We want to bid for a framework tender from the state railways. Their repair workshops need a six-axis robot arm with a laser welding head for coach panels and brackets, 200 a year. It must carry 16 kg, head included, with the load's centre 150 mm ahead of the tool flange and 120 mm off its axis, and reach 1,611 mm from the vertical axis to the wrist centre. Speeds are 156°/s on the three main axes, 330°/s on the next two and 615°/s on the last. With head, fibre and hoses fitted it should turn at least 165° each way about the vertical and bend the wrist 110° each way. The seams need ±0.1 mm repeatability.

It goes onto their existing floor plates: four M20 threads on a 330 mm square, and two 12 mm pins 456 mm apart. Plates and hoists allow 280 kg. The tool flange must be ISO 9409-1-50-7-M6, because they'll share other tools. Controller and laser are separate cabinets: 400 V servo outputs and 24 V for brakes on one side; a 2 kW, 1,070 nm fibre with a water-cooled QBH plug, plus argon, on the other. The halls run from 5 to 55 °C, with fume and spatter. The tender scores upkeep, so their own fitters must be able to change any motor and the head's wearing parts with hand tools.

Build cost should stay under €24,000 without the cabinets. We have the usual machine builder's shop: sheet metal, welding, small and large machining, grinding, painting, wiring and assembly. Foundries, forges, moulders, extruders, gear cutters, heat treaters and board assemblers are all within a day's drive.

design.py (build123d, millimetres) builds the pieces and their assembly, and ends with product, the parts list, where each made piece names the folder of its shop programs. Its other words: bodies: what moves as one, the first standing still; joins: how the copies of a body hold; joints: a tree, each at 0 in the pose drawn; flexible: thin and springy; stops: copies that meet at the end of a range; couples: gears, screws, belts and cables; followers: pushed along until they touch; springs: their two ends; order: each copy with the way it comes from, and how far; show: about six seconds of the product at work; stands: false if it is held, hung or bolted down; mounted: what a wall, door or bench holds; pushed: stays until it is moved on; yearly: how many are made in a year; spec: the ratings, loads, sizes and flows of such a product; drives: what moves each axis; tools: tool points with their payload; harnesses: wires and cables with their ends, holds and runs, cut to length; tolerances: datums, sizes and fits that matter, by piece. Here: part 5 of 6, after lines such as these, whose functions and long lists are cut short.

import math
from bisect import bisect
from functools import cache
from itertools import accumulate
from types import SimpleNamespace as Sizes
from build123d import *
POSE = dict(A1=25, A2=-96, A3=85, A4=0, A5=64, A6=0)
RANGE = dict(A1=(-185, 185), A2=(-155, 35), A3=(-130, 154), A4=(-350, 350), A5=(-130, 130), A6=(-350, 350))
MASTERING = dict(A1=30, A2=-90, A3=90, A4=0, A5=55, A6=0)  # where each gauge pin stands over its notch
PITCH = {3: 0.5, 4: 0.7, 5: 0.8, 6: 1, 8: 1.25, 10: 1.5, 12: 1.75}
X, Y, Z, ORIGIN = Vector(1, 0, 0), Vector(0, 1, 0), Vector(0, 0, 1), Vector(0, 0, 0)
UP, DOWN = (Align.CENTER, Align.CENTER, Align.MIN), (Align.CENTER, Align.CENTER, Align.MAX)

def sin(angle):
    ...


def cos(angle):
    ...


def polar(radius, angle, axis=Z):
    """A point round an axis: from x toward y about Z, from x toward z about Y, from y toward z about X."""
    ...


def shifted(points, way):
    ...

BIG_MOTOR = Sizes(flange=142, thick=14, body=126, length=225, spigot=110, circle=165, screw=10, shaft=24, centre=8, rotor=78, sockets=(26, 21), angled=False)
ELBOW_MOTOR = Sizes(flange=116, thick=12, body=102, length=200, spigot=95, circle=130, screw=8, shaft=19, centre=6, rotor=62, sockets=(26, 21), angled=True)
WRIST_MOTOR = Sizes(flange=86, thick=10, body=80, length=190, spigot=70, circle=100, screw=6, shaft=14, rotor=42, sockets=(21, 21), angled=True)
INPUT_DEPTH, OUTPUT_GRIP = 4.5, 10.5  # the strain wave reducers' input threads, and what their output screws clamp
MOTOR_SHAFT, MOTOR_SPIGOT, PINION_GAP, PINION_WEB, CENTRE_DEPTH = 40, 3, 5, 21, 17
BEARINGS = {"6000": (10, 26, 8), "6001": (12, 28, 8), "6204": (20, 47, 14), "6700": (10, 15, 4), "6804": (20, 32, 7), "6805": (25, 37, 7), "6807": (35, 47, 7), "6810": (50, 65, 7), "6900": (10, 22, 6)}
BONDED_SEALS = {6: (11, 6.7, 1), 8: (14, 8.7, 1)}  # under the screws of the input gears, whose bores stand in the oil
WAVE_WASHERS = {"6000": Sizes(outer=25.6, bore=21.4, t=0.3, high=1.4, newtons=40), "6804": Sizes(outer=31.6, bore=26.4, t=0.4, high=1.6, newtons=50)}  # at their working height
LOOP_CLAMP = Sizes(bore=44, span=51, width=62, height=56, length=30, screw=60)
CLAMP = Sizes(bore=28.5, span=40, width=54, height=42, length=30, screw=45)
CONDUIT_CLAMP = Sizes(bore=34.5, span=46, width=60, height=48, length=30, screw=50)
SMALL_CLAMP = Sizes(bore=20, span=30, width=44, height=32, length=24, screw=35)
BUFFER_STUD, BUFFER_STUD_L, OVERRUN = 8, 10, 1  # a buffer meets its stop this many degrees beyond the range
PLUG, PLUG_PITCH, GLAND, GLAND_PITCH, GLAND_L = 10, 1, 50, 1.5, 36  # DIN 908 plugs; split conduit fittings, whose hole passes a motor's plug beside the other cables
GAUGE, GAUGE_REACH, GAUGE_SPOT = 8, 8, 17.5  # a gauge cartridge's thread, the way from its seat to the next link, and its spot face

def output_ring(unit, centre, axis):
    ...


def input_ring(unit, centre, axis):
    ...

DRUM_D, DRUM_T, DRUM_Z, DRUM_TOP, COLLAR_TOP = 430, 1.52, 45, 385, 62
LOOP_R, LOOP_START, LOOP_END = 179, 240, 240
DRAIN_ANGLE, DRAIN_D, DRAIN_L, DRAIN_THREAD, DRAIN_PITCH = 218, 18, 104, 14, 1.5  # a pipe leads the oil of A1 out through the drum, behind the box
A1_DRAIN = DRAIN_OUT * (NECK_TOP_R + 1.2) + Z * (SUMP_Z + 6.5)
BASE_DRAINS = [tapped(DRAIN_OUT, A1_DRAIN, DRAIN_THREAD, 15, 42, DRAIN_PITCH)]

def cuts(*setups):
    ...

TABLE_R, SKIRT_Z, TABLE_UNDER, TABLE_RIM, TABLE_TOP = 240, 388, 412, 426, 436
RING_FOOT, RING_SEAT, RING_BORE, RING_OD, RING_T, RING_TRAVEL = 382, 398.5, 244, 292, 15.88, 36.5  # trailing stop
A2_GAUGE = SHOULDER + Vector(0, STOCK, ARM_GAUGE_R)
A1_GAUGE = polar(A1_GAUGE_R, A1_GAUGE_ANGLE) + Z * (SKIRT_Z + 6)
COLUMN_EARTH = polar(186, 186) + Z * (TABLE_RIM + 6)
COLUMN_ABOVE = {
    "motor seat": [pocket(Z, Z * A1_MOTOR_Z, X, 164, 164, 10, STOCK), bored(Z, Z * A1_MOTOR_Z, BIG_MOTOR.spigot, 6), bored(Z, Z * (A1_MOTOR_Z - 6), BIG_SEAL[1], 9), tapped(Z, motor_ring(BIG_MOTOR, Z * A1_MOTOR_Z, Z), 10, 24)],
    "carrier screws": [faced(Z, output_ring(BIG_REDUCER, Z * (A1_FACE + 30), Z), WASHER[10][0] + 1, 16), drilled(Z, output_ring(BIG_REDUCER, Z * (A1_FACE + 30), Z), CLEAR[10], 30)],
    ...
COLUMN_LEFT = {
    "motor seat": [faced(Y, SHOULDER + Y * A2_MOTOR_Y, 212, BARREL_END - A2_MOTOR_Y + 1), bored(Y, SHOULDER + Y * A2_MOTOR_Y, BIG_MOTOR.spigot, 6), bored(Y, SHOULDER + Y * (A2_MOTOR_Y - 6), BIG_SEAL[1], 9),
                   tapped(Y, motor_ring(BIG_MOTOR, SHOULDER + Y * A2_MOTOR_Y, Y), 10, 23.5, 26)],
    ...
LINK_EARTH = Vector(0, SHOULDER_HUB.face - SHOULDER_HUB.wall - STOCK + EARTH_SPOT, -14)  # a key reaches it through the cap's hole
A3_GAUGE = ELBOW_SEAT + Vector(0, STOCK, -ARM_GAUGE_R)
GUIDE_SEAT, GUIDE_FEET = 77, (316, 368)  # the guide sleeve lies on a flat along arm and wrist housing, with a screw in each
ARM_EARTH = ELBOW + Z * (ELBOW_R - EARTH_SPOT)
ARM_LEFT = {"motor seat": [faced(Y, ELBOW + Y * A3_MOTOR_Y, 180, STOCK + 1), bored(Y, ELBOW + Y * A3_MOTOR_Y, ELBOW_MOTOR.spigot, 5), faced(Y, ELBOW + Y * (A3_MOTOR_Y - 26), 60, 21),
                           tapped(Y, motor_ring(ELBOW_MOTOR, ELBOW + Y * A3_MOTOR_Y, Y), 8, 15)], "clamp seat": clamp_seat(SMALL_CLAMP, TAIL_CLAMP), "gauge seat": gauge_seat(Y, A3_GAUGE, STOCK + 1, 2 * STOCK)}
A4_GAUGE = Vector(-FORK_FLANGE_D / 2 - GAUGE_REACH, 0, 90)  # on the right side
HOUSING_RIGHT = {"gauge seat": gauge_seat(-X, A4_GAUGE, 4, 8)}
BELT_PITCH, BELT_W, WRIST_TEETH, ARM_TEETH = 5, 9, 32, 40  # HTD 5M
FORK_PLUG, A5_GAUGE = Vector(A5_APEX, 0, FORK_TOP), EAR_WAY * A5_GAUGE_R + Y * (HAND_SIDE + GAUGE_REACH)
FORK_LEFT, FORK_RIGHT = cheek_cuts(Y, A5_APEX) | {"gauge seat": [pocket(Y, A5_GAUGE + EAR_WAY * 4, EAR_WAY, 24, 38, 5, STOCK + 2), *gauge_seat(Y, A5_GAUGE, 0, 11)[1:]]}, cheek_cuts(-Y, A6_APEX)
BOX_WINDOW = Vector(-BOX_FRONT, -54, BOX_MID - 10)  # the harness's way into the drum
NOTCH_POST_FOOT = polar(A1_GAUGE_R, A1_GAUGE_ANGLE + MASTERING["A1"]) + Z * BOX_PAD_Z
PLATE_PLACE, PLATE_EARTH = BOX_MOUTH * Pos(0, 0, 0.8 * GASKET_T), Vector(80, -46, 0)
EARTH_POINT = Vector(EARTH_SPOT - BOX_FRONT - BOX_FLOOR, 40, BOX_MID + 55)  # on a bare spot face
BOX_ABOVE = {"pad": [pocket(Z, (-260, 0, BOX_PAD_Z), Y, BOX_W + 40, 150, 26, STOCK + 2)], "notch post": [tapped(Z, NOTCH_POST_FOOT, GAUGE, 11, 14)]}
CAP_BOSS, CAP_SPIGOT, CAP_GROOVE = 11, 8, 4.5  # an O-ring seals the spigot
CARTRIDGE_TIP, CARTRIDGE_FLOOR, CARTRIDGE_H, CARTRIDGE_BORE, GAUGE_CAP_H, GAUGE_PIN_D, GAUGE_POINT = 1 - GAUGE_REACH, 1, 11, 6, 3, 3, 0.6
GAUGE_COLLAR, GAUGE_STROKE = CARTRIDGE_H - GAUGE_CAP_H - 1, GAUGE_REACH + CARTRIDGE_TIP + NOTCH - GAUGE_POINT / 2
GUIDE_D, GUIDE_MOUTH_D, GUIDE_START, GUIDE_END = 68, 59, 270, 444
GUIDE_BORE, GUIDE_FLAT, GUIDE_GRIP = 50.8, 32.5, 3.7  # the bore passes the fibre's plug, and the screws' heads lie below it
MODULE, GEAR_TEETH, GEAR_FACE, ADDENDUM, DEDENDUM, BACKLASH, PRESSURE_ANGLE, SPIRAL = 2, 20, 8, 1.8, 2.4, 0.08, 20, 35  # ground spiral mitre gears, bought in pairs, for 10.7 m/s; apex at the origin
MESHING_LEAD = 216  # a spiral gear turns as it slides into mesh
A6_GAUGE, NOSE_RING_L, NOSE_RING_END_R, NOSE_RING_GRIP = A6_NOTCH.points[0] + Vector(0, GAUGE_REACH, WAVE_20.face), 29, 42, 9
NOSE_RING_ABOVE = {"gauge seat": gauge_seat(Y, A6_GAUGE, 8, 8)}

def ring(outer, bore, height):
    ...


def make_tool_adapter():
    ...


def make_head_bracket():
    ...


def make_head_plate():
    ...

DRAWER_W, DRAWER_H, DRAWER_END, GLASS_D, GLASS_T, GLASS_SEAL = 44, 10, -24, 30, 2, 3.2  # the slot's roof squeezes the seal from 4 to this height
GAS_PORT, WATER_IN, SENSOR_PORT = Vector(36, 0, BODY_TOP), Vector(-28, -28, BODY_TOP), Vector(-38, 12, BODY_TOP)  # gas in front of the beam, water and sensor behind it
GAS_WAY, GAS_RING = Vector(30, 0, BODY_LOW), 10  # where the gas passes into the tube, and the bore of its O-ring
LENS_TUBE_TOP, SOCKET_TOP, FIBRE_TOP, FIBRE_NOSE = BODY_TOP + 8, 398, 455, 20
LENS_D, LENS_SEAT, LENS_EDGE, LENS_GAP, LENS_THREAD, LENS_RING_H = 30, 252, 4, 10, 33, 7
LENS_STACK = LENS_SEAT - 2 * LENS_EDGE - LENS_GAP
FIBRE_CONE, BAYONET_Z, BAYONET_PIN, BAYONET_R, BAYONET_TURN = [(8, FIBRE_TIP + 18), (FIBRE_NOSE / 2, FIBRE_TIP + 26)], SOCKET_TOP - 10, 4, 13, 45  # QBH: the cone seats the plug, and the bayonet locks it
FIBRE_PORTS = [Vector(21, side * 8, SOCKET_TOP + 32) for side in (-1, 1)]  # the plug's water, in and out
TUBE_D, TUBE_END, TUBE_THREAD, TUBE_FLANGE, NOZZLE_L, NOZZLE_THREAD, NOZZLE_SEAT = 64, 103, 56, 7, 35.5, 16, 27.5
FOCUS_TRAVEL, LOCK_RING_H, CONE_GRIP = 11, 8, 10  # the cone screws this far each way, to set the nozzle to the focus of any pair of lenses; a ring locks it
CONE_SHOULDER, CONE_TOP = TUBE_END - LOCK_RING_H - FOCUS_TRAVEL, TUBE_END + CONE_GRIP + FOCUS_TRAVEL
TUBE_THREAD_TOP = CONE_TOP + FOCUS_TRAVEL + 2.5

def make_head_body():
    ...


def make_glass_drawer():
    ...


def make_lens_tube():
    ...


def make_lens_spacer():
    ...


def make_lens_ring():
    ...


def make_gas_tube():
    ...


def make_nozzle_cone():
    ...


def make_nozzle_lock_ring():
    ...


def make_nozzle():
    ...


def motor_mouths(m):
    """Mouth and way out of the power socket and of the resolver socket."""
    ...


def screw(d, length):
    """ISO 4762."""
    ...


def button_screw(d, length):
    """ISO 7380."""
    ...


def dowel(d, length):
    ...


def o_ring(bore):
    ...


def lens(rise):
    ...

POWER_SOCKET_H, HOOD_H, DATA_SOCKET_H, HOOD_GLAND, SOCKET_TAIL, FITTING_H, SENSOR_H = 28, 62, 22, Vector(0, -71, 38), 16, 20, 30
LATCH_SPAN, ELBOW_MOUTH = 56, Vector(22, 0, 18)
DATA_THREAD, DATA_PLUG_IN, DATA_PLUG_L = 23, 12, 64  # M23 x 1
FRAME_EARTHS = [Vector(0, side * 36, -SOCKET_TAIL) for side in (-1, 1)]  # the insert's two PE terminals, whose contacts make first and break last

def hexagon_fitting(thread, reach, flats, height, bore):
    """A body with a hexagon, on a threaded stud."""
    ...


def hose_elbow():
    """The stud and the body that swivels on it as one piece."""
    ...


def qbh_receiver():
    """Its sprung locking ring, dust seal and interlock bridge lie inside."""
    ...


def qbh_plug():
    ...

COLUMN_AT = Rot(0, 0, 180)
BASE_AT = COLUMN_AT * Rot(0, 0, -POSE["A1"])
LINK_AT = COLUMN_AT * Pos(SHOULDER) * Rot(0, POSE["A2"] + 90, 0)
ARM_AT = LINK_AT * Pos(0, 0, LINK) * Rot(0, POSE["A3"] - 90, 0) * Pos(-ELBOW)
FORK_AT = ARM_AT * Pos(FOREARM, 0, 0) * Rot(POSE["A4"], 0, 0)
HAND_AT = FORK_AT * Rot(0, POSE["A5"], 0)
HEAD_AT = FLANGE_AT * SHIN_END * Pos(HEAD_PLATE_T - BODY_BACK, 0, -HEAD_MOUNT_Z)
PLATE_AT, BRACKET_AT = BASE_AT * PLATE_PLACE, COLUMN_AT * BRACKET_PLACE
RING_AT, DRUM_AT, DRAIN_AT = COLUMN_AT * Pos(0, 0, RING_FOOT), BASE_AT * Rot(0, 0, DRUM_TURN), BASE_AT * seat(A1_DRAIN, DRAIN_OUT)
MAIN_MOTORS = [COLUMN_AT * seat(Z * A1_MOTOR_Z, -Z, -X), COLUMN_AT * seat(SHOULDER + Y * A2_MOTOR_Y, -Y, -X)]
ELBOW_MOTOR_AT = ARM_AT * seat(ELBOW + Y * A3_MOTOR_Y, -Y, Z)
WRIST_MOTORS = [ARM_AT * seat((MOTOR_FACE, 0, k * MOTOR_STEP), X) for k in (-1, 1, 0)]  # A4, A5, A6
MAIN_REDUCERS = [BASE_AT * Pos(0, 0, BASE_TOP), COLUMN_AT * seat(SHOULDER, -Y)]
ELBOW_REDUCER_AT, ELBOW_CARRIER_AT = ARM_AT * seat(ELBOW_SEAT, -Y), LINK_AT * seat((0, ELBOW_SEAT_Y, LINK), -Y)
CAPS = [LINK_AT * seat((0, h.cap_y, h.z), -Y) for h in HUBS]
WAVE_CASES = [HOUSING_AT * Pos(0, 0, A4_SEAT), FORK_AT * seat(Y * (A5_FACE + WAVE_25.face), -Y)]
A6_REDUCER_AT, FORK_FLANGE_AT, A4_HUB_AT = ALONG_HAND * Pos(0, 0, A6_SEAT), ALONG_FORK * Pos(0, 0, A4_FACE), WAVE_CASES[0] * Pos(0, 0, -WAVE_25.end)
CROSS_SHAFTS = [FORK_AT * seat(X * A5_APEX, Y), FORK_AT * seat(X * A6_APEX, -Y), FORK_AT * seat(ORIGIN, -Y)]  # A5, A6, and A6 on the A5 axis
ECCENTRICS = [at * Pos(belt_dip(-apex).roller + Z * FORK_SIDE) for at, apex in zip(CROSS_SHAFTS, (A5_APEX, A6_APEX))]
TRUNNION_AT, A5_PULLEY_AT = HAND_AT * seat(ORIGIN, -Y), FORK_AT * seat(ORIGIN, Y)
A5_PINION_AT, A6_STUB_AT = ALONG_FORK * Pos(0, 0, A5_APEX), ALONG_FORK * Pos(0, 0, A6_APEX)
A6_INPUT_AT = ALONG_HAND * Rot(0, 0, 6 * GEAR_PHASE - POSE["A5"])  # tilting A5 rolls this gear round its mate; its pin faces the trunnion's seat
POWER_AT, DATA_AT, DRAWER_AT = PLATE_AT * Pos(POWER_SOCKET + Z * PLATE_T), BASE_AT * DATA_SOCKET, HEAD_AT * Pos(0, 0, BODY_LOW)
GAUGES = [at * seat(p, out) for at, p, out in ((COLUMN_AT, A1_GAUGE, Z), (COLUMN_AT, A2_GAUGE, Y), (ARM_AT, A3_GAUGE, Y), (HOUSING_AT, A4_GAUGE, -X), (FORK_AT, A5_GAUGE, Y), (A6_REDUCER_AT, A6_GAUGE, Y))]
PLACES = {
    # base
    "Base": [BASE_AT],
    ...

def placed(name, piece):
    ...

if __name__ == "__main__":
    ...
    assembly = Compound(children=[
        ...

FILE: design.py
        *placed("Guide screw", button_screw(6, 16)),  # Guide screw
        *placed("Tool adapter", make_tool_adapter()),  # Tool adapter
        *placed("Tool dowel", dowel(6, 12)),  # Tool dowel
        *placed("Adapter screw", screw(6, 16)),  # Adapter screw
        *placed("Head bracket", make_head_bracket()),  # Head bracket
        *placed("Bracket root screw", screw(6, 20)),  # Bracket root screw
        *placed("Head plate", make_head_plate()),  # Head plate
        *placed("Bracket tip screw", screw(6, 16)),  # Bracket tip screw
        *placed("Head screw", screw(6, 50)),  # Head screw
        *placed("Head body", make_head_body()),  # Head body
        *placed("Lens tube", make_lens_tube()),  # Lens tube
        *placed("Collimating lens", lens(1.9)),  # Collimating lens
        *placed("Lens spacer", make_lens_spacer()),  # Lens spacer
        *placed("Focusing lens", lens(0.8)),  # Focusing lens
        *placed("Lens ring", make_lens_ring()),  # Lens ring
        *placed("Fibre socket", qbh_receiver()),  # Fibre socket
        *placed("Socket screw", screw(4, 25)),  # Socket screw
        *placed("Fibre plug", qbh_plug()),  # Fibre plug
        *placed("Glass drawer", make_glass_drawer()),  # Glass drawer
        *placed("Cover glass", Cylinder(GLASS_D / 2, GLASS_T, align=UP)),  # Cover glass
        *placed("Glass seal ring", ring(GLASS_D + 0.28, GLASS_D - 4, GLASS_SEAL)),  # Glass seal ring
        *placed("Drawer screw", screw(4, 12)),  # Drawer screw
        *placed("Gas tube", make_gas_tube()),  # Gas tube
        *placed("Gas ring", o_ring(GAS_RING)),  # Gas ring
        *placed("Gas tube screw", screw(4, 16)),  # Gas tube screw
        *placed("Nozzle lock ring", make_nozzle_lock_ring()),  # Nozzle lock ring
        *placed("Nozzle cone", make_nozzle_cone()),  # Nozzle cone
        *placed("Nozzle", make_nozzle()),  # Nozzle
        *placed("Hose fitting", hexagon_fitting(PLUG, 7, 12, FITTING_H, 4)),  # Hose fitting
        *placed("Hose elbow", hose_elbow()),  # Hose elbow
        *placed("Head temperature sensor", hexagon_fitting(PLUG, 9, 13, SENSOR_H, 0)),  # Head temperature sensor
    ])

# ---------------------------------------------------------------- what is made and what is bought
ORANGE, BLACK = "#dc5228 paint", "black paint"
MAIN_GEAR = "cycloidal reducer size 110, 125 to 1, 1078 N m, with angular contact main bearings for 2940 N m"
ELBOW_GEAR = "cycloidal reducer size 42, 125 to 1, 412 N m, with angular contact main bearings for 1660 N m"

WRIST_GEAR = "strain wave reducer, hollow unit 25, 80 to 1, 63 N m, bore 29, raised output"  # both sizes are ordered with the output 3 proud of the case as a register, where the standard unit has 1
A6_GEAR = "strain wave reducer, hollow unit 20, 50 to 1, 25 N m, bore 21, raised output"
MAIN_SERVO = "AC servo motor 400 V 2.8 kW, 9 N m, 3000 rpm, with resolver and 24 V holding brake 14 N m"
ELBOW_SERVO = "AC servo motor 400 V 1.5 kW, 4.8 N m, 3000 rpm, with resolver and 24 V holding brake 6 N m"
WRIST_SERVO = "AC servo motor 400 V 0.9 kW, 1.4 N m, 6000 rpm, with resolver and 24 V holding brake 2 N m"


def thread(d, start, end, male=False, pitch=None):
    return {"male": male, "d": d, "pitch": pitch or PITCH[d], "from": list(start), "to": list(end)}


def output_threads(u):
    return [thread(u.out_screw, p, p - Z * u.out_depth) for p in output_ring(u, Z * u.face, Z)]


def input_threads(u):
    return [thread(3, p, p + Z * INPUT_DEPTH) for p in input_ring(u, -Z * u.end, Z)]


def centre_thread(m):
    return [thread(m.centre, Z * MOTOR_SHAFT, Z * (MOTOR_SHAFT - CENTRE_DEPTH))]


def threads_at(features, *points):
    return [thread(f.d, f.points[0], f.points[0] - f.out * f.depth, pitch=f.pitch) for f in features if f.kind == "tap" and f.points[0] in points]


THREADS = {
    "Gauge cartridge": [thread(GAUGE, -Z * 2, Z * CARTRIDGE_TIP, True)],
    "Notch post": [thread(GAUGE, -Z * 2, -Z * 10, True)],
    "Drain pipe": [thread(DRAIN_THREAD, -Z * 3, -Z * 12, True, DRAIN_PITCH)],
    "Base": threads_at(BASE_DRAINS, A1_DRAIN), "Connector box": threads_at(cuts(BOX_ABOVE), NOTCH_POST_FOOT), "Column": threads_at(cuts(COLUMN_ABOVE, COLUMN_LEFT), A1_GAUGE, A2_GAUGE),
    "Arm housing": threads_at(cuts(ARM_LEFT), A3_GAUGE), "Wrist housing": threads_at(cuts(HOUSING_RIGHT), A4_GAUGE), "Fork": threads_at(cuts(FORK_LEFT), A5_GAUGE), "Nose ring": threads_at(cuts(NOSE_RING_ABOVE), A6_GAUGE),
    **{name: [thread(GLAND, -Z * CAP_SPIGOT, Z * CAP_BOSS, pitch=GLAND_PITCH)] for name in ("Shoulder cap", "Elbow cap")},
    "Lens tube": [thread(LENS_THREAD, Z * (LENS_STACK - 9), Z * (LENS_STACK + 0.5), pitch=1)],
    "Lens ring": [thread(LENS_THREAD, ORIGIN, Z * LENS_RING_H, True, 1)],
    "Gas tube": [thread(TUBE_THREAD, Z * TUBE_END, Z * TUBE_THREAD_TOP, pitch=1.5)],
    "Nozzle lock ring": [thread(TUBE_THREAD, ORIGIN, Z * LOCK_RING_H, pitch=1.5)],
    "Nozzle cone": [thread(TUBE_THREAD, Z * (CONE_SHOULDER + 3), Z * CONE_TOP, True, 1.5), thread(NOZZLE_THREAD, Z * NOZZLE_SEAT, Z * (NOZZLE_SEAT + 10), pitch=1)],
    "Nozzle": [thread(NOZZLE_THREAD, Z * (NOZZLE_SEAT + 2), Z * NOZZLE_L, True, 1)],
}


def made(name, material, finish):
    return {"folder": name.lower().replace(" ", "_"), "material": material, "finish": finish} | ({"threads": THREADS[name]} if name in THREADS else {})


def unit(name, material, finish, grams, threads=None):
    return {"bought": name, "material": material, "finish": finish, "grams": grams} | ({"threads": threads} if threads else {})


def belt(length):
    return unit(f"timing belt HTD 5M, {BELT_W} wide, endless, {length} long", "rubber", "black rubber", round(length * 0.036)) | {"flexible": True}


def ball_bearing(name, grams):
    clearance = "C4" if name.startswith(("68", "6000")) else "C3"  # thin rings, and bearings that are tight at both rings, lose the most clearance to their seats
    seals = "2RZ" if name == "6807" else "2RS"  # the A4 and A5 shafts can turn against each other, too fast for rubbing seals of that size
    return unit("sealed deep groove ball bearing {}-{} {}, {} x {} x {}".format(name, seals, clearance, *BEARINGS[name]), "bearing steel", "bright steel", grams)


def bonded_seal(size, grams):
    return unit("bonded seal M{3}, {1} x {0} x {2}, FKM, 400 bar".format(*BONDED_SEALS[size], size), "steel", "zinc steel", grams)


def wrist_seal(sizes, grams):
    return unit("rotary shaft seal {} x {} x {}, FKM, to 0.5 bar".format(*sizes), "rubber FKM", "black rubber", grams)


def preload_spring(name, grams):
    return unit("wave spring washer for bearing {}, {outer} x {bore} x {t}, {newtons} N".format(name, **vars(WAVE_WASHERS[name])), "spring steel", "oiled spring steel", grams)


def spiral_mitre(hand, bore, grams):
    return unit(f"ground spiral mitre gear, module {MODULE}, {GEAR_TEETH} teeth, {SPIRAL} degrees {hand} hand, DIN 3965 grade 6, teeth case-hardened to 58 HRC, bore {bore} H6", "case-hardening steel 16MnCr5", "bright steel", grams)


def buffer(stop, grams, stud=BUFFER_STUD, stud_l=BUFFER_STUD_L):
    return unit(f"polyurethane stop buffer {stop.d} x {stop.h}, type D, M{stud}, 92 Shore A", "polyurethane", "black rubber", grams, [thread(stud, ORIGIN, -Z * stud_l, True)])


def each(*names):
    """Copies: "Pin" gives all, "Pin-2" one, and "Pin 2/3" the second third."""
    found = []
    for name in names:
        piece, _, share = name.rpartition(" ") if "/" in name else (name, "", "1/1")
        part, parts = map(int, share.split("/"))
        size = len(PLACES.get(piece, [])) // parts
        found += [f"{piece}-{k + 1}" for k in range((part - 1) * size, part * size)] or [name]
    return found


def spot(at, *point):
    return [round(v, 3) for v in (at * Pos(Vector(*point or (0, 0, 0)))).position]


def way(at, direction=Z):
    return [round(v, 6) for v in (at * Pos(direction)).position - at.position]


def place_of(copy):
    name, _, number = copy.rpartition("-")
    return PLACES[name][int(number) - 1]


def gauges(*numbers):
    return [f"Gauge {piece}-{k}" for k in numbers for piece in ("cartridge", "spring", "cap")]


def earth_stud(k):
    return [f"Earth {piece}-{k}" for piece in ("washer", "lock washer", "screw")]


def motor_case(name, k):
    return [f"{name} {part}-{k}" for part in ("stator", "brake", "resolver")]


# ---------------------------------------------------------------- what moves as one
TOOL = each(*list(PLACES)[list(PLACES).index("Tool adapter"):])
BODIES = {
    "base": ["Base-1"],
    "column": each("Column", "Column screw", "Main reducer output-1", "Main output ring-1", "Main reducer case-2", "Main case ring-2", "Main case screw 2/2", *motor_case("Main motor", 1), *motor_case("Main motor", 2), "Main motor screw",
                   "Main shaft seal", "Keeper washer", "Keeper screw", "Cable bracket", "Cable bracket screw, thread lock", "Loop clamp-2", "Loop clamp screw 2/3", "Conduit clamp", "Conduit clamp screw", "Cable clamp-1", "Cable clamp screw 1/2",
                   "Carrier washer 1/2", "Cable grommet-2", *earth_stud(3), "Clamp nut", "Oil plug-2", "Oil plug-3", "Oil plug-4", *gauges(1, 2)),
    "trailing stop": each("Trailing stop ring", "Stop dog", "Dog dowel", "Dog screw", "Stop buffer 1/2"),
    "A1 rotor": each("Main motor rotor-1", "Main reducer input-1", "Main pinion seal-1", "Main pinion screw-1"),
    "A2 rotor": each("Main motor rotor-2", "Main reducer input-2", "Main pinion seal-2", "Main pinion screw-2"),
    "link arm": each("Link arm", "Link screw", "Elbow screw", "Main reducer output-2", "Main output ring-2", "Elbow reducer output", "Elbow output ring", "Shoulder cap", "Elbow cap", "Cap screw", "Conduit fitting", "Conduit swivel",
                     "Carrier washer 2/2", "Elbow washer", "Shoulder cap ring", "Elbow cap ring", "A2 buffer", "Stop buffer 2/2", *earth_stud(2), "Cable clamp-2", "Cable clamp screw 2/2"),
    "arm": each("Arm housing", "Elbow reducer case", "Elbow case ring", "Elbow case screw", "Elbow shaft seal", *motor_case("Elbow motor", 1), "Elbow motor screw", "Motor plate", "Motor plate screw", "Motor plate dowel",
                "Wrist motor stator", "Wrist motor brake", "Wrist motor resolver", "Wrist motor screw", "Arm belt", "Belt port plug", "Wrist housing", "Wrist housing screw", "Wrist reducer case-1", "Wrist reducer screw 1/2",
                "Wrist motor nut", "Oil plug-5", "Oil plug-8", *gauges(3, 4), *earth_stud(4), "Loop clamp-3", "Loop clamp screw 3/3", "Small clamp", "Small clamp screw", "Guide sleeve", "Guide screw"),
    "A3 rotor": each("Elbow motor rotor", "Elbow reducer input", "Elbow pinion seal", "Elbow pinion screw"),
    "A4 rotor": each("Wrist motor rotor-1", "A4 motor pulley", "Set screw-1"),
    "A5 rotor": each("Wrist motor rotor-2", "A5 motor pulley", "Set screw-2"),
    "A4 shaft": each("A4 drive shaft", "A4 shaft pulley", "Tube key-1", "Set screw-4", "A4 input hub", "Input screw 1/2", "Wrist reducer input-1", "Bearing 6807 outer"),
    "A5 shaft": each("A5 pinion shaft", "A5 pinion", "Pinion key", "A6 shaft seal", "A5 drive shaft", "A5 shaft pulley", "Tube key-2", "Set screw-5", "Circlip", "Bearing 6807 inner", "Bearing 6805 outer", "Bearing 6804 inner", "Bearing 6700 outer"),
    "A6 shaft": each("A6 wrist shaft", "A6 drive shaft", "A6 coupling", "Rod key", "Set screw-3", "Wrist motor rotor-3", "Mitre pinion-1", "Gear pin-4", "Bearing 6805 inner", "Bearing 6700 inner", "Bearing 6900 inner"),
    "fork": each("Fork", "Fork screw", "Fork flange", "Output screw 1/5", "Output screw 2/5", "Output screw 3/5", "Wrist reducer output-1", "Wrist reducer case-2", "Wrist reducer screw 2/2", "Gear sleeve", "Sleeve screw", "Trunnion seat", "Trunnion seat screw",
                 "Bearing 6804 outer", "Bearing 6900 outer", "Bearing 6810 outer", "Bearing 6000 outer 1/3", "Bearing 6000 outer 2/3", "A5 belt", "A6 belt", "Cover gasket", "Belt cover", "Cover screw", "A5 buffer", "Oil plug-6", *gauges(5),
                 "A5 shaft seal", "A5 wave washer", *[f"Cross {part}-{k}" for part in ("shaft seal", "wave washer") for k in (1, 2)], "Sleeve shim", "Tension eccentric", "Bearing 6001 inner", "Eccentric washer", "Eccentric screw"),
    "A5 roller": ["Bearing 6001 outer-1"],
    "A6 roller": ["Bearing 6001 outer-2"],
    **{name: each(*[f"{piece}-{k}" for piece in ("Cross shaft", "Mitre gear", "Gear pin", "Pulley key", "Wrist pulley", "Belt guide disc", "Pulley screw, thread lock")], f"Bearing 6000 inner {k}/3")
       for k, name in enumerate(("A5 cross shaft", "A6 cross shaft", "A6 idler"), 1)},
    "A5 input": each("Wrist reducer input-2", "A5 reducer pulley", "A5 pulley screw"),
    "hand": each("Tilting housing", "Tilting housing screw", "Wrist reducer output-2", "Trunnion", "Trunnion screw", "Bearing 6810 inner", "Bearing 6000 outer 3/3", "Bearing 6204 outer", "A6 reducer case", "A6 reducer screw", "Oil plug-7",
                 "Cross shaft seal-3", "Cross wave washer-3", "A6 input seal", "Trunnion shim", "Nose ring", *gauges(6)),
    "A6 input": each("A6 input shaft", "A6 reducer input", "Input screw 2/2", "Bearing 6204 inner", "Mitre pinion-2", "Gear pin-5"),
    "flange": each("Tool flange", "A6 reducer output", "Output screw 4/5", "Output screw 5/5") + TOOL,
    **{f"{axis} gauge pin": [f"Gauge pin-{k}"] for k, axis in enumerate(MASTERING, 1)},
}


def hinge(name, parent, body, at, axis=Z):
    travel = {"range": [end - POSE[name] for end in RANGE[name]]} if name in RANGE else {}
    return {"name": name, "type": "hinge", "on": parent, "moves": body, "at": spot(at), "axis": way(at, axis)} | travel


GAUGE_BODIES, NOTCHED = ("column", "column", "arm", "arm", "fork", "hand"), each("Notch post", "Link arm", "Link arm", "Fork flange", "Tilting housing", "Tool flange")
JOINTS = [
    hinge("A1", "base", "column", MAIN_REDUCERS[0]), hinge("A2", "column", "link arm", LINK_AT, Y),
    hinge("A3", "link arm", "arm", ELBOW_REDUCER_AT, -Z) | {"after": {"A5": -POSE["A5"]}},  # the wrist is straightened before the elbow folds right in, or the head meets the column
    hinge("A4", "arm", "fork", WAVE_CASES[0]),
    hinge("A5", "fork", "hand", FORK_AT, Y) | {"after": {"A6": 90}},  # the head is turned crosswise before the wrist bends fully: lengthwise, its fibre and then its plug meet the forearm, and the controller's tool envelope must keep it off
    hinge("A6", "hand", "flange", A6_REDUCER_AT),
    hinge("trailing stop", "column", "trailing stop", RING_AT) | {"range": [-RING_TRAVEL, RING_TRAVEL]},
    *[hinge(body, parent, body, at, axis) for body, parent, at, axis in (  # the A5 and A6 shafts run in the fork at the front, and inside each other in the arm at the rear
        ("A1 rotor", "column", MAIN_MOTORS[0], -Z), ("A2 rotor", "column", MAIN_MOTORS[1], -Z), ("A3 rotor", "arm", ELBOW_MOTOR_AT, -Z), ("A4 rotor", "arm", WRIST_MOTORS[0], Z), ("A5 rotor", "arm", WRIST_MOTORS[1], Z),
        ("A4 shaft", "arm", A4_HUB_AT, Z), ("A5 shaft", "fork", A5_PINION_AT, Z), ("A6 shaft", "fork", A6_STUB_AT, Z), ("A5 cross shaft", "fork", CROSS_SHAFTS[0], Z), ("A6 cross shaft", "fork", CROSS_SHAFTS[1], Z),
        ("A5 input", "fork", A5_PULLEY_AT, Z), ("A6 idler", "hand", CROSS_SHAFTS[2], Z), ("A6 input", "hand", A6_REDUCER_AT, Z),
        ("A5 roller", "fork", ECCENTRICS[0], Z), ("A6 roller", "fork", ECCENTRICS[1], Z))],
    *[{"name": f"{axis} gauge", "type": "slide", "on": parent, "moves": f"{axis} gauge pin", "at": spot(at), "axis": way(at, -Z), "range": [0, GAUGE_STROKE], "after": {axis: MASTERING[axis] - POSE[axis]}}
      for axis, parent, at in zip(MASTERING, GAUGE_BODIES, GAUGES)],
]


def geared(follows, drive, ratio, reducer, k, driver="output"):
    return {"follows": follows, "drive": drive, "ratio": ratio, "between": [f"{reducer} input-{k}", f"{reducer} {driver}-{k}"], "unit": True}


COUPLES = [
    geared("A1 rotor", "A1", 124, "Main reducer", 1), geared("A2 rotor", "A2", 125, "Main reducer", 2), geared("A3 rotor", "A3", -125, "Elbow reducer", 1, "case"),
    geared("A4 shaft", "A4", -80, "Wrist reducer", 1), geared("A5 input", "A5", -80, "Wrist reducer", 2), geared("A6 input", "A6", -50, "A6 reducer", 1),
    {"follows": "A4 rotor", "drive": "A4 shaft", "between": ["A4 motor pulley-1", "A4 shaft pulley-1"], "belt": "Arm belt-1"},
    {"follows": "A5 cross shaft", "drive": "A5 input", "between": ["Wrist pulley-1", "A5 reducer pulley-1"], "belt": "A5 belt-1"},
    {"follows": "A5 shaft", "drive": "A5 cross shaft", "ratio": 1, "between": ["A5 pinion-1", "Mitre gear-1"]},
    {"follows": "A5 rotor", "drive": "A5 shaft", "between": ["A5 motor pulley-1", "A5 shaft pulley-1"], "belt": "Arm belt-2"},
    {"follows": "A6 idler", "drive": "A6 input", "ratio": -1, "between": ["Mitre gear-3", "Mitre pinion-2"]},
    {"follows": "A6 cross shaft", "drive": "A6 idler", "between": ["Wrist pulley-2", "Wrist pulley-3"], "belt": "A6 belt-1"},
    {"follows": "A6 shaft", "drive": "A6 cross shaft", "ratio": -1, "between": ["Mitre pinion-1", "Mitre gear-2"]},
    *[{"follows": f"{axis} roller", "drive": f"{axis} cross shaft", "between": [f"Bearing 6001 outer-{k}", f"Wrist pulley-{k}"], "belt": f"{axis} belt-1", "crossed": True}  # on the belt's back, so it turns as if crossed
      for k, axis in enumerate(("A5", "A6"), 1)],
]
BEARING_SEATS = [  # bearing, copy, shaft, housing
    *[("6000", k + 1, f"Cross shaft-{k // 2 + 1}", ("Gear sleeve-1", "Gear sleeve-2", "Trunnion-1")[k // 2]) for k in range(6)],
    ("6204", 1, "A6 input shaft-1", "Tilting housing-1"), ("6700", 1, "A6 wrist shaft-1", "A5 pinion shaft-1"), ("6804", 1, "A5 pinion shaft-1", "Fork flange-1"), ("6804", 2, "A5 pinion shaft-1", "Fork flange-1"),
    ("6805", 1, "A6 coupling-1", "A5 shaft pulley-1"), ("6807", 1, "A5 shaft pulley-1", "A4 shaft pulley-1"), ("6810", 1, "Trunnion-1", "Trunnion seat-1"), ("6900", 1, "A6 wrist shaft-1", "Fork-1"),
]
FLOATING_RINGS = [f"Bearing {name}" for name in ("6000 outer-2", "6000 outer-4", "6000 outer-6", "6204 outer-1", "6700 inner-1", "6804 outer-1")]
PINNED_GEARS = each("Mitre gear", "Mitre pinion")
JOINS = [
    *[[copy, mate, "glue" if mate in ("Fork-1", "A4 shaft pulley-1") else "press"] for size, k, shaft, housing in BEARING_SEATS for copy, mate in ((f"Bearing {size} inner-{k}", shaft), (f"Bearing {size} outer-{k}", housing)) if copy not in FLOATING_RINGS],
    ["Circlip-1", "A5 pinion shaft-1", "snap"], ["Motor plug-1", "Motor socket-1", "snap"], ["Fibre plug-1", "Fibre socket-1", "snap"],
    ["Cable grommet-1", "Connector box-1", "press"], ["Cable grommet-2", "Column-1", "press"],
    *[[f"Bearing 6001 inner-{k}", f"Tension eccentric-{k}", "press"] for k in (1, 2)],
    *[[pin, gear, "press"] for pin, gear in zip(each("Gear pin"), PINNED_GEARS)],
    *[[gear, shaft, "press"] for gear, shaft in zip(each("Mitre gear", "Mitre pinion-1", "A5 pinion"), each("Cross shaft", "A6 wrist shaft", "A5 pinion shaft"))],
    *[[seal, housing, "press"] for seal, housing in zip(each("Cross shaft seal", "A5 shaft seal", "A6 shaft seal", "A6 input seal"), each("Gear sleeve", "Trunnion", "Fork flange", "A5 pinion shaft", "Tilting housing"))],
    *[[copy, mate, "press"] for piece, mate in (("Main shaft seal", "Column-1"), ("Elbow shaft seal", "Arm housing-1"), ("Motor plate dowel", "Arm housing-1"), ("Tool dowel", "Tool flange-1"),
                                                ("Box dowel", "Base-1"), ("Dog dowel", "Stop dog-1"), ("Glass seal ring", "Glass drawer-1")) for copy in each(piece)],
    *[[cap, cartridge, "glue"] for cap, cartridge in zip(each("Gauge cap"), each("Gauge cartridge"))],  # retaining compound
]


# ---------------------------------------------------------------- order of assembly
def put(*names, out=Z, travel=80):
    """One step; the copies come along the first one's own axis."""
    copies = each(*names)
    return {"put": copies, "from": way(place_of(copies[0]), out), "travel": travel}


def puts(*names):
    return [put(name) for name in names]


def from_the_side(copy, about, lift):
    """The copy comes in toward the z axis of that place, and then along its own axis."""
    x, y, _ = (about.inverse() * place_of(copy)).position
    return {"put": [copy], "path": [way(place_of(copy), Z * lift), way(about, Vector(x, y).normalized() * 120)]}


def aside(name, first, steps, out=Z, travel=150):
    """A group that is built on the bench, and then goes on along its first copy's axis."""
    copies = each(*first)
    return [{"group": name, "steps": [{"put": copies}, *steps]}, {"put": ["@" + name], "from": way(place_of(copies[0]), out), "travel": travel}]


def put_bearing(size, k=1, out=Z, travel=80):
    return put(f"Bearing {size} inner-{k}", f"Bearing {size} outer-{k}", out=out, travel=travel)


def reducer(name, k=1):
    return [f"{name} {part}-{k}" for part in ("case", "output", "input")]


def motor(name, k=1):
    return [*motor_case(name, k), f"{name} rotor-{k}"]


def sealed_reducer(axis, size, k):
    return aside(f"{axis} reducer", reducer(f"{size} reducer", k)[:2], [put(f"{size} case ring-{k}", out=-Z, travel=160), put(f"{size} output ring-{k}")], travel=200)


def geared_motor(axis, size, k=1):
    """The reducer's input gear is screwed to the motor's shaft, and goes in with it."""
    return aside(f"{axis} motor", motor(f"{size} motor", k), [put(f"{size} reducer input-{k}"), *[put(f"{size} pinion {part}-{k}", travel=130) for part in ("seal", "screw")]], -Z, 250)


def pinned_gear(k):
    return [put(PINNED_GEARS[k - 1], out=Z if k != 4 else -Z), put(f"Gear pin-{k}")]


def gear_cartridge(housing, k):
    """The shaft passes the seal on a fitting sleeve; the gear's bearing then goes into the warm housing, pressed by its inner ring."""
    shaft = aside(f"cross shaft {k}", [f"Cross shaft-{k}"], [put_bearing("6000", 2 * k)], travel=100)
    group, _ = aside(f"gear cartridge {k}", [housing], [put(f"Cross shaft seal-{k}"), put(f"Cross wave washer-{k}", out=-Z), *shaft, put_bearing("6000", 2 * k - 1, -Z), *pinned_gear(k), put(f"Pulley key-{k}", travel=20)])
    at = place_of(housing)
    return [group, {"put": ["@" + group["group"]], "path": [way(at, Z * GEAR_FACE), way(at, Z * 140)], "lead": MESHING_LEAD, "at": spot(at)}]


def belted_motor(k):
    return [*aside(f"A{k + 3} motor", motor("Wrist motor", k), puts(f"A{k + 3} motor pulley", f"Set screw-{k}"), -Z), put(f"Wrist motor nut {k}/2"), put(f"Wrist motor screw {k}/3", travel=30)]


def earthed(k):
    return [put(copy, travel=150) for copy in earth_stud(k)]


def gauge(k):
    return aside(f"gauge {k}", [f"Gauge cartridge-{k}"], puts(f"Gauge spring-{k}", f"Gauge pin-{k}", f"Gauge cap-{k}"), travel=40)


WRIST_DRIVE = [  # built and tensioned on the bench; the three shafts are nested first, and go onto the motor as one
    *aside("A6 motor", motor("Wrist motor", 3), [*aside("nested shafts", ["A6 coupling"], [
        put_bearing("6805"), *aside("A5 shaft pulley", ["A5 shaft pulley"], [put_bearing("6807")]), *aside("A6 drive shaft", ["A6 drive shaft"], [put("Rod key")]),
        *aside("A5 tube", ["A5 drive shaft"], [put("Tube key-2")], travel=600), put("Set screw-5"),
        *aside("A4 drive shaft", ["A4 shaft pulley"], [*aside("A4 tube", ["A4 drive shaft"], [put("Tube key-1")]), put("Set screw-4")], travel=600)]), put("Set screw-3")], -Z, 600),
    put("Wrist motor screw 3/3", travel=30), *belted_motor(1), *belted_motor(2),
    *[{"put": [copy], "in_place": "threaded"} for copy in ("Arm belt-2", "Arm belt-1")],  # with its motor slid inward, the slack belt is worked over the rims by hand
]
ORDER = [
    {"put": ["Base-1"]}, put("Stop pin", out=-Y), *puts("Stop pin screw", "Box dowel", "Loop shelf", "Shelf screw"),
    *sealed_reducer("A1", "Main", 1), put("Main case screw 1/2"),
    put("Cable drum", out=-X, travel=250), *puts(*each("Drum screw 2/4", "Drum screw 3/4")), put("Connector box", out=-X), put("Box screw", travel=150), put("Drain pipe", travel=130), *puts("Oil plug-1", "Notch post"),
    *aside("column", ["Column"], [*aside("trailing stop", ["Trailing stop ring"], [*aside("stop dog", ["Stop dog"], puts("Dog dowel", "Stop buffer-1", "Stop buffer-2"), -Z), put("Dog screw")], -Z), *puts("Keeper washer", "Keeper screw")]),
    *puts("Carrier washer 1/2", "Column screw"),
    *sealed_reducer("A2", "Main", 2), *puts("Main case screw 2/2", "Oil plug-2", "Oil plug-3", "Oil plug-4"), *gauge(1), *gauge(2),
    *aside("link arm", ["Link arm"], puts(*each("A2 buffer", "Stop buffer 2/2")), -Y), put("Carrier washer 2/2", travel=150), put("Link screw", travel=150),
    *[step for k in (1, 2) for step in (put(f"Main shaft seal-{k}", out=-Z), *geared_motor(f"A{k}", "Main", k), put(f"Main motor screw {k}/2", travel=260))],
    *aside("arm", ["Arm housing"], [put("Elbow shaft seal"), *sealed_reducer("A3", "Elbow", 1), *puts("Elbow case screw", "Oil plug-5", "Oil plug-8"), *gauge(3)], Y),
    put("Elbow washer", travel=130), put("Elbow screw", travel=130), *geared_motor("A3", "Elbow"), put("Elbow motor screw", travel=230),
    *[step for hub in ("Shoulder", "Elbow") for step in aside(f"{hub.lower()} cap", [f"{hub} cap"], [put(f"{hub} cap ring", out=-Z)])], put("Cap screw"),
    *puts("Wrist housing", "Wrist housing screw"),
    *aside("A4 reducer", reducer("Wrist reducer", 1), [put("A4 input hub", out=-Z), put("Input screw 1/2")]), put("Wrist reducer screw 1/2"),
    *aside("fork flange", ["Fork flange"], [put("A5 shaft seal"), *aside("A5 pinion shaft", ["A5 pinion shaft"], [*puts("Pinion key", "A5 pinion"), put_bearing("6804", 2, -Z, 170), put("A6 shaft seal", out=-Z), put_bearing("6700", out=-Z)], travel=200),
                                            put("A5 wave washer", out=-Z, travel=140), put_bearing("6804", 1, -Z, 140), put("Circlip", out=-Z, travel=120),
                                            *aside("A6 wrist shaft", ["A6 wrist shaft"], [*pinned_gear(4), put_bearing("6900")], travel=250)], travel=200),
    put("Output screw 1/5", "Output screw 2/5", "Output screw 3/5"), put("Fork", out=X, travel=150), put("Fork screw", travel=40), *puts(*each("A5 buffer")), put("Tilting housing", out=X, travel=200),
    put(*reducer("Wrist reducer", 2), out=-Z), put("Wrist reducer screw 2/2"), put("Tilting housing screw", travel=120),
    put("A6 input seal", out=-Z, travel=120), *aside("A6 reducer", reducer("A6 reducer"), [put("A6 input shaft", out=-Z), *[from_the_side(copy, A6_INPUT_AT, 12) for copy in each("Input screw 2/2")], put_bearing("6204", out=-Z)]), *puts("Nose ring", "A6 reducer screw"),
    {"put": ["Mitre pinion-2"], "path": [way(HAND_AT, -X * 22), way(HAND_AT, -Y * 120)]}, put("Gear pin-5", out=-Z, travel=120),  # through the trunnion's seat
    put("Trunnion shim"), *gear_cartridge("Trunnion-1", 3), put("Trunnion screw"), *aside("trunnion seat", ["Trunnion seat"], [put_bearing("6810", out=-Z)]), put("Trunnion seat screw"),
    *puts(*each("Sleeve shim")), *gear_cartridge("Gear sleeve-1", 1), *gear_cartridge("Gear sleeve-2", 2), *puts("Sleeve screw 1/2", "Sleeve screw 2/2", *each("Wrist pulley"), "A5 reducer pulley", "A5 pulley screw", "A5 belt", "A6 belt"),
    *[step for k in (1, 2) for step in (*aside(f"tension roller {k}", [f"Tension eccentric-{k}"], [put_bearing("6001", k)], travel=60), *puts(f"Eccentric washer-{k}", f"Eccentric screw-{k}"))],
    *puts(*each("Belt guide disc", "Pulley screw, thread lock", "Cover gasket", "Belt cover"), "Cover screw 1/2", "Cover screw 2/2", "Tool flange"), put("Output screw 4/5", "Output screw 5/5"),
    *puts("Oil plug-6", "Oil plug-7"), *gauge(4), *gauge(5), *gauge(6),
    put("Motor plate dowel"), *aside("wrist drive", ["Motor plate"], WRIST_DRIVE, travel=600), *puts("Motor plate screw", "Belt port plug"),  # it slides in, and the three hexagons enter one after the other
    *[step for k in (1, 2, 3, 4) for step in earthed(k)], put("Cable grommet-1", travel=130), *puts("Cable grommet-2", "Loop clamp-1", "Loop clamp screw 1/3"), from_the_side("Loop clamp-2", COLUMN_AT, 25), put("Loop clamp screw 2/3"),
    *aside("cable bracket", ["Cable bracket"], puts("Cable clamp-1", "Cable clamp screw 1/2", "Clamp nut 2/2", "Conduit clamp", "Conduit clamp screw", "Clamp nut 1/2")),  # its clamp is closed round the harness first
    put("Cable bracket screw, thread lock"),
    *puts("Conduit fitting", "Conduit swivel", "Loop clamp-3", "Loop clamp screw 3/3", "Small clamp", "Small clamp screw", "Data socket", "Data socket screw", "Plate gasket"),
    *aside("connector plate", ["Connector plate"], [put("Standoff", out=-Z), *puts("Standoff screw", "Resolver board", "Board screw", "Motor socket", "Motor socket screw"), *earthed(5)]),
    put("Drum cover", out=X, travel=250), *puts(*each("Drum screw 1/4", "Drum screw 4/4"), "Seam screw"),
    *[{"put": each(f"Seam nut {k}/2"), "path": [way(DRUM_AT, -X * 15), way(DRUM_AT, Y * side * 150)]} for k, side in ((1, -1), (2, 1))],
    *puts("Connector plate screw", "Motor plug", "Data plug", "Tool dowel", "Cable clamp-2", "Cable clamp screw 2/2"), put("Guide sleeve", out=Y), put("Guide screw", travel=100),
    *aside("tool bracket", ["Tool adapter"], [put("Head bracket", out=X), *puts("Bracket root screw", "Head plate", "Bracket tip screw")]), put("Adapter screw", travel=40),
    *aside("welding head", ["Head body"], [
        *aside("lens tube", ["Lens tube"], [put("Collimating lens"), put("Lens spacer", out=-Z), put("Focusing lens", out=-Z), put("Lens ring", out=-Z)]),
        *puts("Fibre socket", "Socket screw", "Hose fitting", "Hose elbow", "Head temperature sensor"), *aside("gas tube", ["Gas tube"], puts("Gas ring"), -Z), put("Gas tube screw"), *aside("nozzle cone", ["Nozzle cone"], puts("Nozzle lock ring"), -Z), put("Nozzle", out=-Z),
        *aside("glass drawer", ["Glass drawer"], puts("Cover glass", "Glass seal ring"), Y), put("Drawer screw")], X),
    put("Head screw", travel=56), put("Fibre plug") | {"turn": {"at": spot(HEAD_AT), "axis": way(HEAD_AT), "angle": BAYONET_TURN}},
]

# ---------------------------------------------------------------- wiring
# Rails, all fused in the controller, whose stop button cuts the drives and lets the brakes fall in:
#   three phases for each motor from its servo amplifier, to 400 V: A1 and A2 6.5 A, A3 3.6 A, A4 to A6 2.3 A, through the motor socket;
#   24 V for the brakes from the brake output, 0.9, 0.7 and 0.4 A, in the same cables;
#   24 V, 0.2 A for the resolver board, through the data socket; the board makes 12 V and 3.3 V of it.
# Earth: from the insert's two PE terminals one wire goes to the connector plate's stud, and one to the box's; from there a chain bonds column, link arm and arm. The base is earthed through the box's bare seat.
# The motor cables' screens are clamped in their plugs' shells, and joined to their earth cores at the socket.
# Each motor's resolver and winding temperature sensor reach the board's header of its axis, J1 to J6, by twisted pairs in a screen; its drain wire reaches the plate through the board's standoffs. J7 is the RS-422 line.
# The dress pack comes from the laser source: fibre, cooling water there and back, shielding gas, the lead of the head's Pt100, and the interlock loop.
# That loop runs through the plug's thermal switch and the receiver's contacts, so the beam is cut if the plug is loose or hot. The water cools the plug first, and then the head.
def end(on, by, at, point=ORIGIN, out=Z, **more):
    return {"on": on, "by": by, "at": spot(at, *point), "out": way(at, out)} | more


def hold(by, at, point, along):
    return ({"by": by} if by else {}) | {"at": spot(at, *point), "along": way(at, along)}


def clamped(by, clamp):
    return hold(by, place_of(by), Z * clamp.height / 2, X)


def led(at, *points):
    return [spot(at, *p) for p in points]


MOTORS = [("Main", 1, BIG_MOTOR, 1.5, 6.5, 0.9), ("Main", 2, BIG_MOTOR, 1.5, 6.5, 0.9), ("Elbow", 1, ELBOW_MOTOR, 0.5, 3.6, 0.7), *[("Wrist", k, WRIST_MOTOR, 0.5, 2.3, 0.4) for k in (1, 2, 3)]]  # mm2, phase and brake current
MOTOR_ENDS, MOTOR_CABLES = {}, []
for n, (size, k, sizes, mm2, amps, brake) in enumerate(MOTORS, 1):
    stator = f"{size} motor stator-{k}"
    for name, plug, (mouth, out) in zip(("power", "resolver"), ("M23 6" if sizes.sockets[0] > 23 else "M17 6", "M17 9"), motor_mouths(sizes)):
        MOTOR_ENDS[f"{name}{n}"] = end(stator, plug, place_of(stator), mouth, out, keyed="coded insert, and a lead that reaches its own motor only")
    MOTOR_ENDS[f"board{n}"] = {"board": "Resolver board-1", "ref": f"J{n}", "keyed": "axis number on the housing"}
    power = [(f"U{n}", "brown", amps), (f"V{n}", "black", amps), (f"W{n}", "grey", amps), ("PE", "green-yellow", 0), (f"BRAKE{n}+", "red", brake), (f"BRAKE{n}-", "blue", brake)]
    signals = zip(("EXC_P", f"SIN{n}", f"COS{n}", f"TEMP{n}", "SCREEN", "EXC_N", "VMID", "VMID", "GND"), ("white", "green", "grey", "red", "black", "brown", "yellow", "pink", "blue"))
    MOTOR_CABLES += [{"kind": f"6x{mm2} screened robot cable", "from": "socket", "to": f"power{n}", "cores": [[net, str(6 * (n - 1) + pin), str(pin), colour, a] for pin, (net, colour, a) in enumerate(power, 1)]},
                     {"kind": "8x0.14 screened robot cable", "from": f"board{n}", "to": f"resolver{n}", "cores": [[net, str(pin), str(pin), colour, 0.03] for pin, (net, colour) in enumerate(signals, 1)]}]

LOOP_LOW, LOOP_HIGH, LOOP_WRAP = COLLAR_TOP + 2 + LOOP_CLAMP.height / 2, TABLE_UNDER - 8 - LOOP_CLAMP.height / 2, 112
LOOP_BEND = (LOOP_HIGH - LOOP_LOW) / 2
LOOP_TURN = LOOP_START + LOOP_WRAP + POSE["A1"] / 2
ROLLING_LOOP = [*[(LOOP_START + (LOOP_TURN - LOOP_START) * k / 5, LOOP_LOW) for k in range(1, 5)],  # takes up A1 between neck and drum
                *[(LOOP_TURN + math.degrees(LOOP_BEND / LOOP_R) * sin(a), LOOP_LOW + LOOP_BEND * (1 - cos(a))) for a in range(0, 181, 30)],
                *[(LOOP_TURN + (LOOP_END + POSE["A1"] - LOOP_TURN) * k / 4, LOOP_HIGH) for k in range(1, 4)]]
ROBOT_HARNESS = {
    "name": "Robot cable set", "after": "Motor plate screw-1",  # from the turntable its loose contacts go down to the box, and its plugs one by one through the link; split grommets, fittings and clamps close round it
    "ends": MOTOR_ENDS | {"socket": end("Connector plate-1", "heavy-duty 40", POWER_AT, -Z * SOCKET_TAIL, -Z, drawn="Motor socket-1", amps=16, mm2=4, fitted_in_place=True),
                          "frame": end("Motor socket-1", "ferrule", POWER_AT, FRAME_EARTHS[1], -Z),
                          "earth": end("Earth screw-1", "ring M5", BASE_AT, EARTH_POINT, Vector(0, -0.8, 0.6), row=way(BASE_AT, -X)),
                          "bond": end("Earth screw-2", "ring M5", LINK_AT, LINK_EARTH, Z, row=way(LINK_AT, -Y)),
                          "column bond": end("Earth screw-3", "ring M5", COLUMN_AT, COLUMN_EARTH, Y, row=way(COLUMN_AT)),
                          "arm bond": end("Earth screw-4", "ring M5", ARM_AT, ARM_EARTH, X, row=way(ARM_AT))},
    "holds": {"window": hold("Cable grommet-1", BASE_AT, BOX_WINDOW - X * 5, X) | {"after": "Cable grommet-1"},
              **{name: clamped(copy, clamp) | {"after": copy} for name, copy, clamp in (("base", "Loop clamp-1", LOOP_CLAMP), ("column", "Loop clamp-2", LOOP_CLAMP), ("riser", "Conduit clamp-1", CONDUIT_CLAMP))},
              "shoulder": hold("Conduit fitting-1", CAPS[0], Z * (CAP_BOSS + 26), Z) | {"after": "Conduit fitting-1"}, "hub": hold(None, LINK_AT, (0, -138, 14), Vector(0, 0.6, 0.8)),
              "elbow": hold("Conduit swivel-1", CAPS[1], Z * (CAP_BOSS + 30), Z) | {"after": "Conduit swivel-1"},
              "arm": clamped("Loop clamp-3", LOOP_CLAMP) | {"after": "Loop clamp-3"}, "tail": clamped("Small clamp-1", SMALL_CLAMP) | {"after": "Small clamp-1"}},

    "runs": [
        ["socket", 120, "window"], ["frame", 150, "window"], ["window", 190, *led(BASE_AT, (-240, -50, 260), (-225, -25, 305)), "earth"], *[[f"board{n}", length, "window"] for n, length in enumerate((135, 130, 125, 125, 125, 130), 1)],
        {"via": ["window", 235, *led(BASE_AT, (-145, -70, 210), (-140, -105, 150)), "base"], "cover": "ties"},
        {"via": ["base", 1150, *led(BASE_AT, *[polar(LOOP_R - 3, a) + Z * z for a, z in ROLLING_LOOP]), "column"], "cover": "conduit 33"},
        ["column", 165, *led(COLUMN_AT, polar(LOOP_R, 219) + Z * (LOOP_HIGH + 8)), *led(BRACKET_AT, -Z * 28), "riser"],
        ["riser", 190, *led(COLUMN_AT, (-170, -45, 530), (-186, 20, 480)), "column bond"], ["arm", 130, "arm bond"],
        ["riser", 225, *led(COLUMN_AT, (-200, -50, 590)), "power1"], ["riser", 245, *led(COLUMN_AT, (-200, -30, 590)), "resolver1"],
        ["riser", 640, *led(COLUMN_AT, (-150, 0, 540), (-100, 140, 520), (0, 290, 600)), "power2"], ["riser", 635, *led(COLUMN_AT, (-150, 0, 550), (-100, 140, 535), (0, 290, 620)), "resolver2"],
        {"via": ["riser", 800, *led(COLUMN_AT, (-135, -135, 580), (-60, -225, 575), (60, -305, 580), (190, -335, 630), (255, -285, 670)), "shoulder"], "cover": "conduit 26"},
        {"via": ["shoulder", 64, "hub", 748, *led(LINK_AT, (0, -112, 70), (0, -125, 340), (36, -146, 584), (18, -146, 650), (0, -175, 676)), "elbow"], "cover": "braid"},
        ["hub", 135, *led(LINK_AT, (14, -118, 44), (24, -95, 44), (10, -83, 22)), "bond"],
        {"via": ["elbow", 1060, *led(ARM_AT, (20, -375, 38), (150, -470, 45), (295, -400, 58), (320, -250, 72), (245, -120, 92)), "arm"], "cover": "conduit 33"},
        ["arm", 205, "power3"], ["arm", 240, "resolver3"],
        {"via": ["arm", 300, *led(ARM_AT, (50, 48, 128), (-20, 55, 136)), "tail"], "cover": "braid"},
        *[["tail", length, name] for name, length in dict(power4=255, resolver4=228, power5=172, resolver5=178, power6=193, resolver6=178).items()],
    ],
    "wires": [["PE", "frame.1", "earth.1", "2.5 mm2 green-yellow"], *[["PE", f"{a}.1", f"{b}.1", "1.5 mm2 flex green-yellow"] for a, b in (("earth", "column bond"), ("column bond", "bond"), ("bond", "arm bond"))]],
    "cables": MOTOR_CABLES,
}
DATA_HARNESS = {
    "name": "Data lead", "after": "Data socket screw-1",
    "ends": {"socket": end("Connector box-1", "M23 12", DATA_AT, -Z * SOCKET_TAIL, -Z, drawn="Data socket-1"), "board": {"board": "Resolver board-1", "ref": "J7"}},
    "runs": [{"via": ["socket", 190, *led(BASE_AT, (-250, 50, 265), (-225, 40, 225), (-240, 36, 190)), "board"], "cover": "twisted"}],
    "wires": [[net, f"socket.{pin}", f"board.{pin}", f"AWG24 {colour}", amps] for pin, (net, colour, amps) in
              enumerate((("+24V", "red", 0.2), ("TX_P", "green", 0.03), ("RX_P", "grey", 0.03), ("GND", "blue", 0.2), ("TX_N", "yellow", 0.03), ("RX_N", "pink", 0.03)), 1)],
}
PLATE_BOND = {
    "name": "Plate earth lead", "after": "Motor socket screw-1",
    "ends": {"frame": end("Motor socket-1", "ferrule", POWER_AT, FRAME_EARTHS[0], -Z), "plate": end("Earth screw-5", "ring M5", PLATE_AT, PLATE_EARTH, Y, row=way(PLATE_AT, -Z))},
    "runs": [["frame", 85, *led(PLATE_AT, (66, -5, -48), (80, -4, -20)), "plate"]],
    "wires": [["PE", "frame.1", "plate.1", "2.5 mm2 green-yellow"]],
}
CONTROLLER_CABLE = {
    "name": "Controller cable",
    "ends": {"plug": end("Motor socket-1", "heavy-duty 40", place_of("Motor plug-1"), HOOD_GLAND, -Y, drawn="Motor plug-1"), "controller": {"by": "open", "at": spot(POWER_AT, 0, 5, 215), "out": way(POWER_AT, -Y)}},
    "runs": [["plug", 330, *led(POWER_AT, (0, -130, 88), (0, -152, 140), (0, -130, 193), (0, -70, 215)), "controller"]],
    "cables": [{"kind": "motor cable, 37 cores", "d": 20, "from": "plug", "to": "controller", "amps": 6.5}],
}
DATA_CABLE = {
    "name": "Data cable",
    "ends": {"plug": end("Data socket-1", "M23 12", place_of("Data plug-1"), Z * DATA_PLUG_L, drawn="Data plug-1"), "controller": {"by": "open", "at": spot(DATA_AT, -210, 0, 10), "out": way(DATA_AT, Vector(0.6, 0, 0.8))}},
    "runs": [["plug", 315, *led(DATA_AT, (-18, 0, 130), (-65, 0, 150), (-120, 0, 125)), "controller"]],
    "cables": [{"kind": "screened data cable, 3 twisted pairs", "d": 8, "from": "plug", "to": "controller", "amps": 0.2}],
}
HOSES = {"flow": end("Fibre plug-1", "fitting", HEAD_AT, FIBRE_PORTS[1]), "return": end("Hose elbow-1", "fitting", place_of("Hose elbow-1"), ELBOW_MOUTH, X),
         "gas": end("Hose fitting-2", "fitting", place_of("Hose fitting-2"), Z * FITTING_H)}
WATER_LINK = {
    "name": "Water link",
    "ends": {"plug": end("Fibre plug-1", "fitting", HEAD_AT, FIBRE_PORTS[0]), "head": end("Hose fitting-1", "fitting", place_of("Hose fitting-1"), Z * FITTING_H)},
    "runs": [["plug", 230, *led(HEAD_AT, (24, -12, 475), (5, -40, 495), (-20, -58, 455), (-28, -38, 400)), "head"]],
    "cables": [{"kind": "PU hose 6x4", "d": 6, "from": "plug", "to": "head"}],
}
A1_LOOP = [(-330, 130, 25), (-420, 270, 90), (-480, 320, 260), (-440, 220, 440), (-340, 40, 490)]  # it wraps round the drum as A1 turns either way
A2_LOOP = [(-180, -230, 280), (-100, -260, 130), (20, -250, 60), (140, -215, 70), (230, -190, 180), (280, -190, 400), (300, -200, 650), (290, -200, 835)]
LINK_LOOP, ARM_LOOP = [(-50, -205, 290), (-185, -260, 275), (-325, -320, 295)], [(-390, -360, -200), (-400, -355, -75), (-325, -315, 35), (-210, -245, 105), (-60, -160, 150), (80, -80, 162), (190, -24, 135)]


def through_guide(beside):
    """Fibre and hoses slide in the guide sleeve, and the wrist draws what it needs from their loop behind the elbow."""
    return [*led(LINK_AT, *shifted(LINK_LOOP, Y * beside)), *led(ARM_AT, *shifted(ARM_LOOP, Y * beside)), *led(ARM_AT, *[(x, beside, GUIDE_SEAT + GUIDE_FLAT) for x in (GUIDE_START, *GUIDE_FEET, GUIDE_END)])]


DRESS_PACK = {
    "name": "Dress pack",  # laid before its clamps are closed
    "ends": {"source": {"by": "open", "at": spot(COLUMN_AT, -280, -10, 16), "out": way(COLUMN_AT, Y)},
             "fibre": end("Fibre socket-1", "push-pull 2", HEAD_AT, Z * FIBRE_TOP, drawn="Fibre plug-1"),
             "sensor": end("Head temperature sensor-1", "lead", HEAD_AT, SENSOR_PORT + Z * SENSOR_H),
             **HOSES},
    "holds": {"table": clamped("Cable clamp-1", CLAMP), "link": clamped("Cable clamp-2", CLAMP), "head": hold(None, HEAD_AT, (-40, 28, FIBRE_TOP), polar(1, -20, Y))},
    "runs": [
        {"via": ["source", 1270, *led(COLUMN_AT, *A1_LOOP), "table", 1530, *led(COLUMN_AT, *A2_LOOP), "link"], "cover": "conduit 21"},
        {"via": ["link", 2760, *through_guide(-10), *led(ARM_AT, (560, -10, 100), (700, -5, 130), (825, 0, 205), (940, 0, 270), (1050, 0, 285), (1120, 0, 235), (1130, 0, 140), (1090, 0, 40), (1030, 0, -30)), "fibre"], "cover": "conduit 18"},
        {"via": ["link", 2260, *through_guide(10), *led(ARM_AT, (560, 10, 110), (690, 12, 120), (760, 15, 100), (825, 18, 45), (895, 24, -20)), "head"], "cover": "conduit 16"},
        ["head", 320, *led(HEAD_AT, (30, 28, 452), (85, 24, 495), (80, 14, 560), (38, 8, 555), (25, 8, 495)), "flow"],
        ["head", 150, *led(HEAD_AT, (25, 26, 432), (46, 8, 400)), "gas"],
        ["head", 190, *led(HEAD_AT, (5, 36, 440), (18, 66, 428), (-10, 76, 402), (-34, 63, 380)), "return"],
        ["head", 215, *led(HEAD_AT, (8, 34, 445), (16, 70, 475), (-35, 66, 475), (-42, 24, 420)), "sensor"],
    ],
    "cables": [{"kind": "fibre", "d": 7, "from": "source", "to": "fibre"}, *[{"kind": "PU hose 6x4", "d": 6, "from": "source", "to": name} for name in HOSES],
               {"kind": "2x0.25 robot cable", "from": "source", "to": "fibre", "cores": [["LOCK+", "3", "1", "brown", 0.02], ["LOCK-", "4", "2", "blue", 0.02]]},
               {"kind": "2x0.25 screened robot cable", "from": "source", "to": "sensor", "cores": [["PT+", "1", "1", "red", 0.001], ["PT-", "2", "2", "white", 0.001]]}],
}
